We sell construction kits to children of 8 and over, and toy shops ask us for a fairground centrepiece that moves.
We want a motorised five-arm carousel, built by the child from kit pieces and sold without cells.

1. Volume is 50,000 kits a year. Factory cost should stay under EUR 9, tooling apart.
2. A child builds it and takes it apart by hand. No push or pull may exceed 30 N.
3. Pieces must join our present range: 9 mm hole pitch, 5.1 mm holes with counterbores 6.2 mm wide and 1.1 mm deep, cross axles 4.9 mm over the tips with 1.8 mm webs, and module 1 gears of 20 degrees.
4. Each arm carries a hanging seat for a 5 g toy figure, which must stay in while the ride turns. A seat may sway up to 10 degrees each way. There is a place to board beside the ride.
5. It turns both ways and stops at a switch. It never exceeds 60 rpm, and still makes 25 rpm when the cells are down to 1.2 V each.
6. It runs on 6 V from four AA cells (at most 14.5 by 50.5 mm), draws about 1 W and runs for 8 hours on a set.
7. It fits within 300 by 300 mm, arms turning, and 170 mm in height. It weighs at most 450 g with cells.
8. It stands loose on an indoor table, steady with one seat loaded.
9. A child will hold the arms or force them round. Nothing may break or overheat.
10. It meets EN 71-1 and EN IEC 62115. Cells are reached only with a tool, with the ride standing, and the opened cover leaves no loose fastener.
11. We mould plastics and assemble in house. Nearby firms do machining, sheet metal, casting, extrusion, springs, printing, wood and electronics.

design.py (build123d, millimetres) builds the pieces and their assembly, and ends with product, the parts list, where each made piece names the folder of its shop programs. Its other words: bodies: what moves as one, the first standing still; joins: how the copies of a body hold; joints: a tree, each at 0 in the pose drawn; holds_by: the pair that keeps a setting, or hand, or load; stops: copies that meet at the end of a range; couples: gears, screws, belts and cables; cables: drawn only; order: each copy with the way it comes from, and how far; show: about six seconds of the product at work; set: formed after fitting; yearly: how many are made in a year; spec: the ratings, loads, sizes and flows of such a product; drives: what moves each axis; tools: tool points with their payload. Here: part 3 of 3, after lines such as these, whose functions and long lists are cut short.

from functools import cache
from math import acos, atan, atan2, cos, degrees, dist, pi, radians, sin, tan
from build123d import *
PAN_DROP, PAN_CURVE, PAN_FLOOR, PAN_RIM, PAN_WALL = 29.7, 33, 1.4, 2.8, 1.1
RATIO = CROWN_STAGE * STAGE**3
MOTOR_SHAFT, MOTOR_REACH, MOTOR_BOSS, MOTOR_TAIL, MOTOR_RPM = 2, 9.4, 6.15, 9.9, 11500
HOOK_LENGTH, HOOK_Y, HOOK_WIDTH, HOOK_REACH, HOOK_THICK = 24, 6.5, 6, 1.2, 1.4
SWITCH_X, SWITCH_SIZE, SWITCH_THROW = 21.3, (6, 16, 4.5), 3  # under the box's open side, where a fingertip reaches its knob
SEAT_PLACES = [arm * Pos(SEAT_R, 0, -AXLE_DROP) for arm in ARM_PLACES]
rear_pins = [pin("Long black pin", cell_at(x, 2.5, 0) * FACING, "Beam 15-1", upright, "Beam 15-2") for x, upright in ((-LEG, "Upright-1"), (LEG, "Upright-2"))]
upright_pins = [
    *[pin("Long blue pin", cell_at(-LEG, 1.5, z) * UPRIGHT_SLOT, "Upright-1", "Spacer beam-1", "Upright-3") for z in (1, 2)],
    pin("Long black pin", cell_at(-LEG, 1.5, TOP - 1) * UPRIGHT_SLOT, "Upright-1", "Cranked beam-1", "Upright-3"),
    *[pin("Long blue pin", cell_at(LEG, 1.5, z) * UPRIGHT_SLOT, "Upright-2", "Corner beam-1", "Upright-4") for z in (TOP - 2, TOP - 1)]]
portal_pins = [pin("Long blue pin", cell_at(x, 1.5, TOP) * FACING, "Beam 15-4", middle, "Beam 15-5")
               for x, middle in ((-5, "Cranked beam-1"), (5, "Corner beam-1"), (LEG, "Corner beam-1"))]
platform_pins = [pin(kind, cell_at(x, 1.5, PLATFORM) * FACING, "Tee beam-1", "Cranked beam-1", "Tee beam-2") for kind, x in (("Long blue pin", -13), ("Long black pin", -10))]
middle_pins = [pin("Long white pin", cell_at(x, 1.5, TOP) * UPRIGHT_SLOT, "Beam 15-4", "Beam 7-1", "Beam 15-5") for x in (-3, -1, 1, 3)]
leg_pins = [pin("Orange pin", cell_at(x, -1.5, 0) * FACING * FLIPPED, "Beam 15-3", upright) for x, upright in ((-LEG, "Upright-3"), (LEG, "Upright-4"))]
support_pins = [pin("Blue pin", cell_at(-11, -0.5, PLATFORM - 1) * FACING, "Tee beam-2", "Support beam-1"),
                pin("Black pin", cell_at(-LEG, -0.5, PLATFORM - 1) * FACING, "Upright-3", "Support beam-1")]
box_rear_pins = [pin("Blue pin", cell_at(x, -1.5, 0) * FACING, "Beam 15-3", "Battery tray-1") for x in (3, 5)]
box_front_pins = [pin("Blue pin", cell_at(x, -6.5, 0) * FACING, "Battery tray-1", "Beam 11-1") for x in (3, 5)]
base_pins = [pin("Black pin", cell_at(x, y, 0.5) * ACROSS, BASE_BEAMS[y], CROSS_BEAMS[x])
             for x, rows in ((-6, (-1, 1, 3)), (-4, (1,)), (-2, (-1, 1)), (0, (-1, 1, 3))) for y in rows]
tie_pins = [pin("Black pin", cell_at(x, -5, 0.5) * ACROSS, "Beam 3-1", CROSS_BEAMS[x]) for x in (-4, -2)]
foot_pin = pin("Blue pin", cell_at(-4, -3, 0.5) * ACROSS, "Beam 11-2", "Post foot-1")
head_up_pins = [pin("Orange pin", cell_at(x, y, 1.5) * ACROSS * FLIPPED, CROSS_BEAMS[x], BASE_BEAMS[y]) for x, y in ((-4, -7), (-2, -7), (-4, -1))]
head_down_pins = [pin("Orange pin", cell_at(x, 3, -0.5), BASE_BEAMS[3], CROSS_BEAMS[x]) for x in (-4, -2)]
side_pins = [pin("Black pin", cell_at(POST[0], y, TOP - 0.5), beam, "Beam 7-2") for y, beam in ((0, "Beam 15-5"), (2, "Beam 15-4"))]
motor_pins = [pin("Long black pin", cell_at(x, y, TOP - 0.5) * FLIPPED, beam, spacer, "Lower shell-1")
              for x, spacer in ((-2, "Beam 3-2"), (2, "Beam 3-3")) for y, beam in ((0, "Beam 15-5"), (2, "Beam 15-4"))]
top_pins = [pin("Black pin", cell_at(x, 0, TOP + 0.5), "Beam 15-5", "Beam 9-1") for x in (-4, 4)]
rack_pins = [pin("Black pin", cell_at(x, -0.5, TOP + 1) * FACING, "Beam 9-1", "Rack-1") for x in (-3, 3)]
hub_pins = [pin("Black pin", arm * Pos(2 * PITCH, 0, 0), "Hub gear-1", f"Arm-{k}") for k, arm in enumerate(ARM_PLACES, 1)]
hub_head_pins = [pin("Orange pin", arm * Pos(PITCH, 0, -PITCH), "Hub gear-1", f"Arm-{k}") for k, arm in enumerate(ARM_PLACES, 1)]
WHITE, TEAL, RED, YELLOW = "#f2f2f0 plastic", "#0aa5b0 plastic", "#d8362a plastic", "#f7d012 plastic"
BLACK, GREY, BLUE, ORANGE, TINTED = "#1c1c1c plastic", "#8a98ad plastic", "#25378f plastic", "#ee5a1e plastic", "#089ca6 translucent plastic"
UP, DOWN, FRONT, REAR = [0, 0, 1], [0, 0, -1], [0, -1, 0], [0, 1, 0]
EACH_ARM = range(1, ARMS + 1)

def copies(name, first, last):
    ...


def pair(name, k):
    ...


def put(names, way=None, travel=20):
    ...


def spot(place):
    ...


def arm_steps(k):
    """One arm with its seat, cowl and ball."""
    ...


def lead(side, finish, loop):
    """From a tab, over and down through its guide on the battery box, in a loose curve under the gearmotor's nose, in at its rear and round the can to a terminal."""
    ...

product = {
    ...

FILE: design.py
    # The motor gives 4.55 mN m an ampere over its 70 mA; times 227.6, times 0.5 for four meshes and their plain bearings. The rated torque takes 0.18 A, which the fuse holds.
    # The peak is where the clutch slips (0.44 A), short of the 0.30 N m of a stall; it slips likewise when a child forces the arms. The speed is unloaded.
    "drives": [{"joint": "rotor", "by": ["Motor can-1", "Motor armature-1"], "rated": 0.055, "peak": 0.19, "speed": round(6 * MOTOR_RPM / RATIO), "brake": False}],
    "tools": [{"on": f"Seat pan-{k}", "at": spot(SEAT_PLACES[k - 1] * Pos(0, 0, PAN_FLOOR - PAN_DROP)), "payload_kg": 0.005} for k in EACH_ARM],
    # One rail: 6 V from four AA cells in series; 0.18 A running, and with the cells' and the fuse's resistance 0.65 A stalled (0.52 A at 4.8 V).
    # Cells, end contacts, switch board (resettable fuse F1 in the plus line, which holds 0.2 A and trips from 0.4 A, so that the winding keeps 1.2 W at most; then the reversing
    # switch SW1, which is also the stop), lead tabs, black and red lead of 26 AWG, motor terminals with 100 nF across them. There is no brake, encoder, sensor or fan.
    "cables": [
        lead(-1, BLACK, [([-2, -49, 11.5], [-0.8, 0.6, 0.1]), ([-11, -32, 18.5], [0, 0.9, 0.35]), ([-7.5, -10, 24.5], [0, 1, 0.25]), ([-13, 20, 35], [0.1, 0.8, 0.6])]),
        lead(1, RED, [([-2.5, -22, 12], [-1, 0, 0.1]), ([-10, -18, 16], [0.1, 0.7, 0.7]), ([-3, -8, 25], [0.3, 0.9, 0.35]), ([-3, 20, 32], [0.1, 0.85, 0.5])]),
    ],
    "order": [
        # The gearmotor, at the factory. With the motor in its cradle, terminals up, the leads are soldered on and laid in their grooves; the upper shell then grips them.
        {"group": "motor", "steps": [put(["Motor can-1", "Motor armature-1"]), put("Motor pinion-1", FRONT, 8), put("Capacitor-1", UP, 8)]},
        {"group": "gearmotor", "steps": [
            put("Lower shell-1"), put(pair("Spindle", 1), UP, 15), put("Crown gear-1", UP, 18), put("First cluster gear-1", UP, 15), put("@motor", UP, 18),
            put("Second cluster gear-1", UP, 13), put("Output gear-1", UP, 8), put("Output sleeve-1", UP, 8), put("Upper shell-1", UP, 18), put(copies("Case screw", 1, 5), DOWN, 20)]},
        # The battery box, at the factory. The nut is staked as soon as it is in. Last, the leads' free ends are threaded up through the guides and soldered to the tabs, outside the box.
        *[{"group": f"contact {k}", "steps": [put(contact), put(f"Contact spring-{k}", [side, 0, 0], 5)]}
          for k, (contact, side) in enumerate((("Minus contact-1", 1), ("Bridge contact-1", -1), ("Bridge contact-2", 1), ("Bridge contact-3", -1)), 1)],
        {"group": "board", "steps": [put("Switch board-1"), put(["Switch body-1", "Switch slider-1"], DOWN, 8), put("Switch knob-1", [1, 0, 0], 8), put(pair("Lead tab", 1), UP, 5)]},
        {"group": "battery box", "steps": [
            put("Battery tray-1"), put("Lid nut-1", DOWN, 20), put("Plus contact-1", UP, 20), *[put(f"@contact {k}", UP, 20) for k in range(1, 5)],
            put("@board", DOWN, 14), put("Switch cover-1", DOWN, 14), put(pair("Box screw", 1), DOWN, 12)]},
        # the portal, layer by layer from the rear
        put("Beam 15-1"), put(rear_pins, FRONT), put(pair("Upright", 1), FRONT), put(upright_pins, FRONT),
        put(["Beam 15-2", "Cranked beam-1", "Corner beam-1"], FRONT), put("Spacer beam-1", FRONT), put(portal_pins + platform_pins, REAR, 30),
        put(["Beam 15-4", "Tee beam-1"], REAR), put(middle_pins, FRONT), put("Beam 7-1", FRONT),
        put(pair("Upright", 2), FRONT), put(["Beam 15-5", "Tee beam-2"], FRONT), put("Short axle-1", FRONT, 30),
        put("Beam 15-3", FRONT), put(leg_pins + support_pins, FRONT), put("Support beam-1", FRONT),
        put("Socket pin-1", FRONT), put("Short axle-2", FRONT), put("Long bush-1", FRONT),
        put(side_pins + motor_pins, DOWN, 15), put(["Beam 7-2", "Beam 3-2", "Beam 3-3"], DOWN, 22), put("@gearmotor", DOWN, 22),
        put(top_pins, UP), put("Beam 9-1", UP), put(rack_pins, FRONT), put("Rack-1", FRONT),
        # the base
        put(box_rear_pins, FRONT), put("@battery box", FRONT), put(box_front_pins, FRONT), put("Beam 11-1", FRONT), put(base_pins, UP, 12),
        {"group": "walkway", "steps": [put("Beam 3-1"), put(tie_pins, UP), put(["Beam 11-2", "Beam 11-3"], UP), put(foot_pin, DOWN), put("Post foot-1", DOWN)]},
        put("@walkway", UP, 20), put(pair("Beam 5", 1), UP, 12), put(head_up_pins, UP), put(head_down_pins, DOWN),
        put(["Long bush-2", "Long bush-3"], FRONT, 40), put("Post axle-1", UP, 105), put("Long bush-4", UP),
        # the rotor
        *[step for k in EACH_ARM for step in arm_steps(k)],
        {"group": "hub", "steps": [put("Hub gear-1"), put(hub_pins, UP), put(hub_head_pins, DOWN)]},
        put("Rotor shaft-1", UP, 30), put("Low gear-1", UP, 55), put("Long bush-5", UP, 45), put("@hub", UP, 40),
        # Until its arms are on, the hub stays at the shaft's top, where a finger backs each headed pin; then it slides down on its bush.
        *[put(f"@arm {k}", UP, 15) for k in EACH_ARM], put("Top gear-1", UP), put("Short bush-11", UP, 10),
        # the cells go in last, and are changed with the model standing
        put(copies("Cell", 1, 4), UP, 18), {"put": ["Battery lid-1"], "path": [[HOOK_REACH + 0.2, 0, 0], [0, 0, 10]]}, put("Lid screw-1", UP, 12),
    ],
    "show": [
        {"move": {"switch": SWITCH_THROW}, "seconds": 0.4},
        {"move": {"rotor": 90, **{f"seat {k}": -6 for k in EACH_ARM}}, "seconds": 0.7, "steady": True},
        {"move": {"rotor": 990, **{f"seat {k}": 0 for k in EACH_ARM}}, "seconds": 3.4, "steady": True},
        {"move": {"switch": 0, "rotor": 1080, **{f"seat {k}": 6 for k in EACH_ARM}}, "seconds": 0.7, "steady": True},
        {"move": {f"seat {k}": -3 for k in EACH_ARM}, "seconds": 0.4},
        {"move": {f"seat {k}": 0 for k in EACH_ARM}, "seconds": 0.4},
    ],
    "spec": {"grams": 360, "size": [None, None, 148], "volts": 6, "watts": 1, "run_hours": 8},
}
